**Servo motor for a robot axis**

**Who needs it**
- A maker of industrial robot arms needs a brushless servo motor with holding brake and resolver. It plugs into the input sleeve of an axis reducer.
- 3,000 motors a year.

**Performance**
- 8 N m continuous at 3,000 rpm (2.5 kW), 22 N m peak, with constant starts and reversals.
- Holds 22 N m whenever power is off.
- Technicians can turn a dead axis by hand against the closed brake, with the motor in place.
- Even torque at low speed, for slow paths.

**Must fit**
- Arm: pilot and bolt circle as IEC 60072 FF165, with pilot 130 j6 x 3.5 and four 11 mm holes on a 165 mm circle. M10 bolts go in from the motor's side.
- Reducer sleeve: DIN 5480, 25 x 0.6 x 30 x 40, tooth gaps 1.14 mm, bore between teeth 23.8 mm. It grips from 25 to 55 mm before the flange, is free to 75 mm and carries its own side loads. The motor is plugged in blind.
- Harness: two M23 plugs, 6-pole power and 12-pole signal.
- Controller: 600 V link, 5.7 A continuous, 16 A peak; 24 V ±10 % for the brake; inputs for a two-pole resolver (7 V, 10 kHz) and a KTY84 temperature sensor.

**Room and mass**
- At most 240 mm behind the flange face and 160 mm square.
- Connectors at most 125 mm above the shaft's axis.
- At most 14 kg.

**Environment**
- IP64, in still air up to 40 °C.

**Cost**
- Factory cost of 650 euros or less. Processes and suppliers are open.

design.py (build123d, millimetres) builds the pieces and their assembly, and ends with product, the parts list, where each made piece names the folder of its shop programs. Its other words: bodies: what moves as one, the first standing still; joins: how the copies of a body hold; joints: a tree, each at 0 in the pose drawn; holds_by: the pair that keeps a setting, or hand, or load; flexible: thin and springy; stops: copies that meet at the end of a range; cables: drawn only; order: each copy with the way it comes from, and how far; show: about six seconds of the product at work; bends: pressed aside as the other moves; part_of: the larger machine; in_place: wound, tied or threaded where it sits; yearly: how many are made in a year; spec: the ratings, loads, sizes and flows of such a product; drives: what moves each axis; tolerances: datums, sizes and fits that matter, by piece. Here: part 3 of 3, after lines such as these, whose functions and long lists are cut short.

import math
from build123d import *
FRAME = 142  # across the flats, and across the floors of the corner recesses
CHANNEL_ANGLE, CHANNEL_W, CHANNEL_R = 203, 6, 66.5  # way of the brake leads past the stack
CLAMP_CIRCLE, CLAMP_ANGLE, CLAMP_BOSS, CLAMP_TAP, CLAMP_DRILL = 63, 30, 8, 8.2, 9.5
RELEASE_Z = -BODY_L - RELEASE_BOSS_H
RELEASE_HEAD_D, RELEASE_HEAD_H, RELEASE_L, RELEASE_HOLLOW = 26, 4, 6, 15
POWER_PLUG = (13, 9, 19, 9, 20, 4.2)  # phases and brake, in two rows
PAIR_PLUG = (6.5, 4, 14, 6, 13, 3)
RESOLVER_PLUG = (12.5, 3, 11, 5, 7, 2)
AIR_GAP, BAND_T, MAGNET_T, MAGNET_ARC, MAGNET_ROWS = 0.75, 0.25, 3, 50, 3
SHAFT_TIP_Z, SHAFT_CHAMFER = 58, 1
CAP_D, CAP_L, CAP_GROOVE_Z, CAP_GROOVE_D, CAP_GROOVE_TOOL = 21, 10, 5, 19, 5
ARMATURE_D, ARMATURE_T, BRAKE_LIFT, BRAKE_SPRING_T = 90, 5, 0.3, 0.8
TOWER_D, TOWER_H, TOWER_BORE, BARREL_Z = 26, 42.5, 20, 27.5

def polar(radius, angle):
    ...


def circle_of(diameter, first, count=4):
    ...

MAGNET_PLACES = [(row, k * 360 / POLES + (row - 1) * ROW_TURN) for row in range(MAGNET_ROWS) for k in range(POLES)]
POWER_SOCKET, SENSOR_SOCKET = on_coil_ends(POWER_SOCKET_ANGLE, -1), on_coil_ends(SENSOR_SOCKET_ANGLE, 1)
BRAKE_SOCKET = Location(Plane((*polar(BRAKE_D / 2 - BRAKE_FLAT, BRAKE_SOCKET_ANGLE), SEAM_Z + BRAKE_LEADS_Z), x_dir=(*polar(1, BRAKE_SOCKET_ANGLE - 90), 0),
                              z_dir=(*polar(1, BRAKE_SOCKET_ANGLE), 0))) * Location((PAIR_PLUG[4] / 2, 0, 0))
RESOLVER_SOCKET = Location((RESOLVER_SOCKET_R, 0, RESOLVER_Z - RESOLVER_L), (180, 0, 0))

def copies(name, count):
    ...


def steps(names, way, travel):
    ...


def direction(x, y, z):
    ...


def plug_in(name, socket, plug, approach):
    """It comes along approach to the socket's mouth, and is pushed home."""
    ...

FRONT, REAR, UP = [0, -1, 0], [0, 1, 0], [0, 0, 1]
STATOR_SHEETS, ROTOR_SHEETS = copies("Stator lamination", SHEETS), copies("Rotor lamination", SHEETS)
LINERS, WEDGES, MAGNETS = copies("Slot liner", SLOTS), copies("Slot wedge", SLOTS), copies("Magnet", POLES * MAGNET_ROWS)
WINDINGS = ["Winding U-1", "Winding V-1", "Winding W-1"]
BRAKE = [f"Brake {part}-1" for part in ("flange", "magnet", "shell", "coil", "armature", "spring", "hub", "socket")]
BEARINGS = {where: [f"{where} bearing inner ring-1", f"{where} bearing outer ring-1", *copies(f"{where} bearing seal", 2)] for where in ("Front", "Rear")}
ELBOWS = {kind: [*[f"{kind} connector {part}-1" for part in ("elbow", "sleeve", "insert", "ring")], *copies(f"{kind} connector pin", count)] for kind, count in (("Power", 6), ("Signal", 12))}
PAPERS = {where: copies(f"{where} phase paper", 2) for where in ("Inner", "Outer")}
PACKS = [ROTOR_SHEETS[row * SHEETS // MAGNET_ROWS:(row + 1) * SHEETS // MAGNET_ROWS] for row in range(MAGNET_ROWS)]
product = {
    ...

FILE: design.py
    "order": [
        {"group": "stator", "steps": [
            {"put": STATOR_SHEETS[:1]}, *steps(STATOR_SHEETS[1:], FRONT, 5),
            {"put": LINERS, "from": FRONT, "travel": 70},
            {"put": WEDGES, "from": FRONT, "travel": 70},  # the inserter draws each in together with its coils
            *[{"put": [piece], "in_place": "wound"} for piece in (WINDINGS[2], *PAPERS["Outer"], WINDINGS[1], WINDINGS[0], *PAPERS["Inner"])],
            {"put": ["Lead duct-1"], "from": direction(*polar(1, CHANNEL_ANGLE), 0), "travel": 10},
            {"put": ["Temperature sensor-1", "Star point crimp-1", "Stator socket-1", "Sensor socket-1"], "from": REAR, "travel": 20},
            {"put": ["Lacing-1", "Rear lacing-1"], "in_place": "tied"}]},
        *[{"group": f"pack {row + 1}", "steps": [{"put": pack[:1]}, *steps(pack[1:], REAR, 5)]} for row, pack in enumerate(PACKS)],
        {"group": "front shield", "steps": [  # face down, so that the shim lies in the bore
            {"put": ["Front shield-1"]},
            {"put": BEARINGS["Front"], "from": REAR, "travel": 35},
            *steps(["Ring shim-1", "Shield O-ring-1"], REAR, 20)]},
        {"group": "rear shield", "steps": [{"put": ["Rear shield-1"]}, *steps(["Wave shim-1", "Wave washer-1"], FRONT, 25)]},  # the washer clings in the bore and keeps the shim in
        {"group": "cover", "steps": [{"put": ["Rear cover-1"]}, {"put": ["Cover O-ring-1"], "from": FRONT, "travel": 10}]},
        {"group": "plug", "steps": [{"put": ["Release plug-1"]}, {"put": ["Plug O-ring-1"], "from": FRONT, "travel": 10}]},
        {"group": "rotor", "steps": [
            {"put": ["Shaft-1"]},
            {"put": ["End plate-1"], "from": REAR, "travel": 145},
            {"put": ["Core key-1"], "from": UP, "travel": 30},
            *steps([f"@pack {row + 1}" for row in range(MAGNET_ROWS)], REAR, 135),
            {"put": ["End plate-2"], "from": REAR, "travel": 75},
            *[{"put": [magnet], "from": direction(*polar(1, angle), 0), "travel": 20} for magnet, (_, angle) in zip(MAGNETS, MAGNET_PLACES)],
            {"put": ["Magnet band-1"], "in_place": "wound"},
            {"put": ["Securing ring-1"], "from": FRONT, "travel": 145},
            {"put": ["Securing ring-2"], "from": REAR, "travel": 75},
            {"put": ["Key-1"], "from": UP, "travel": 30},
            {"put": BRAKE, "from": FRONT, "travel": 125},
            {"put": ["Set screw-1"], "from": [1, 0, 0], "travel": 40},
            {"put": ["Gap shim-1"], "from": FRONT, "travel": 80},
            {"put": BEARINGS["Rear"], "from": REAR, "travel": 65},
            {"put": ["Circlip-1"], "from": REAR, "travel": 50},
            {"put": ["@front shield"], "from": FRONT, "travel": 90},  # pressed on by the inner ring, through the opening
            {"put": copies("Screw seal", 4), "from": FRONT, "travel": 15},
            {"put": copies("Brake screw", 4), "from": FRONT, "travel": 35},
            plug_in("Brake plug-1", BRAKE_SOCKET, PAIR_PLUG, [0, 0, -30])]},  # when the rotor is 35 mm short of home
        {"put": ["Housing-1"]},
        {"put": ["@stator"], "from": FRONT, "travel": 165},
        {"put": copies("Foot O-ring", 2), "from": UP, "travel": 10},
        {"put": ["Power connector foot-1", "Signal connector foot-1"], "from": UP, "travel": 20},
        {"put": copies("Foot screw", 8), "from": UP, "travel": 25},
        {"put": ELBOWS["Signal"], "from": UP, "travel": 20},
        {"put": ELBOWS["Power"], "from": UP, "travel": 50},
        plug_in("Stator plug-1", POWER_SOCKET, POWER_PLUG, [0, 50, 0]),
        plug_in("Sensor plug-1", SENSOR_SOCKET, PAIR_PLUG, [0, 50, 0]),
        {"put": ["@rotor"], "from": FRONT, "travel": 205},  # the brake leads are kept taut from the open rear end as it goes home
        {"put": copies("Shield screw", 4), "from": FRONT, "travel": 35},
        {"put": ["@rear shield"], "from": REAR, "travel": 65},
        {"put": copies("Ear screw", 4), "from": REAR, "travel": 30},
        {"put": ["Resolver stator-1", "Resolver rotor-1", "Resolver socket-1"], "from": REAR, "travel": 45},  # its stator is turned to the electrical zero before it is clamped
        plug_in("Resolver plug-1", RESOLVER_SOCKET, RESOLVER_PLUG, [0, 20, 0]),
        {"put": ["Resolver nut-1"], "from": REAR, "travel": 20},
        *[{"put": [clamp], "path": [[x, 0, y], [0, 30, 0]]} for clamp, (x, y) in zip(copies("Resolver clamp", 3), circle_of(4, CLAMP_ANGLE, 3))],
        {"put": copies("Clamp screw", 3), "from": REAR, "travel": 35},
        *steps(["Earth lug-1", "Earth washer-1", "Earth screw-1"], REAR, 30),
        {"put": ["@cover"], "from": REAR, "travel": 20},
        {"put": copies("Cover screw", 4), "from": REAR, "travel": 25},
        {"put": ["@plug"], "from": REAR, "travel": 15},
        *steps(["Shaft cap-1", "Cap screw-1"], FRONT, 30),
        {"put": ["Rating label-1", "Top warning label-1"], "from": UP, "travel": 10},
        {"put": ["Side warning label-1"], "from": [-1, 0, 0], "travel": 10},
    ],
    "show": [{"move": {"brake release": BRAKE_LIFT}, "seconds": 0.4}, {"move": {"shaft": 720}, "seconds": 2.4}, {"move": {"shaft": 540}, "seconds": 1},
             {"move": {"shaft": 0}, "seconds": 1.8}, {"move": {"brake release": 0}, "seconds": 0.4}],
    "spec": {
        "grams": 12000,
        "size": [FRAME, SHAFT_TIP_Z + CAP_L - RELEASE_Z + RELEASE_HEAD_H, FRAME + TOWER_H],
        "volts": 600, "watts": 2500, "ip": 64,
        "mates": [["Front shield-1", "PCD 165"]],
        "loads": [{"joint": "shaft", "newton_metres": 22}],
    },
}
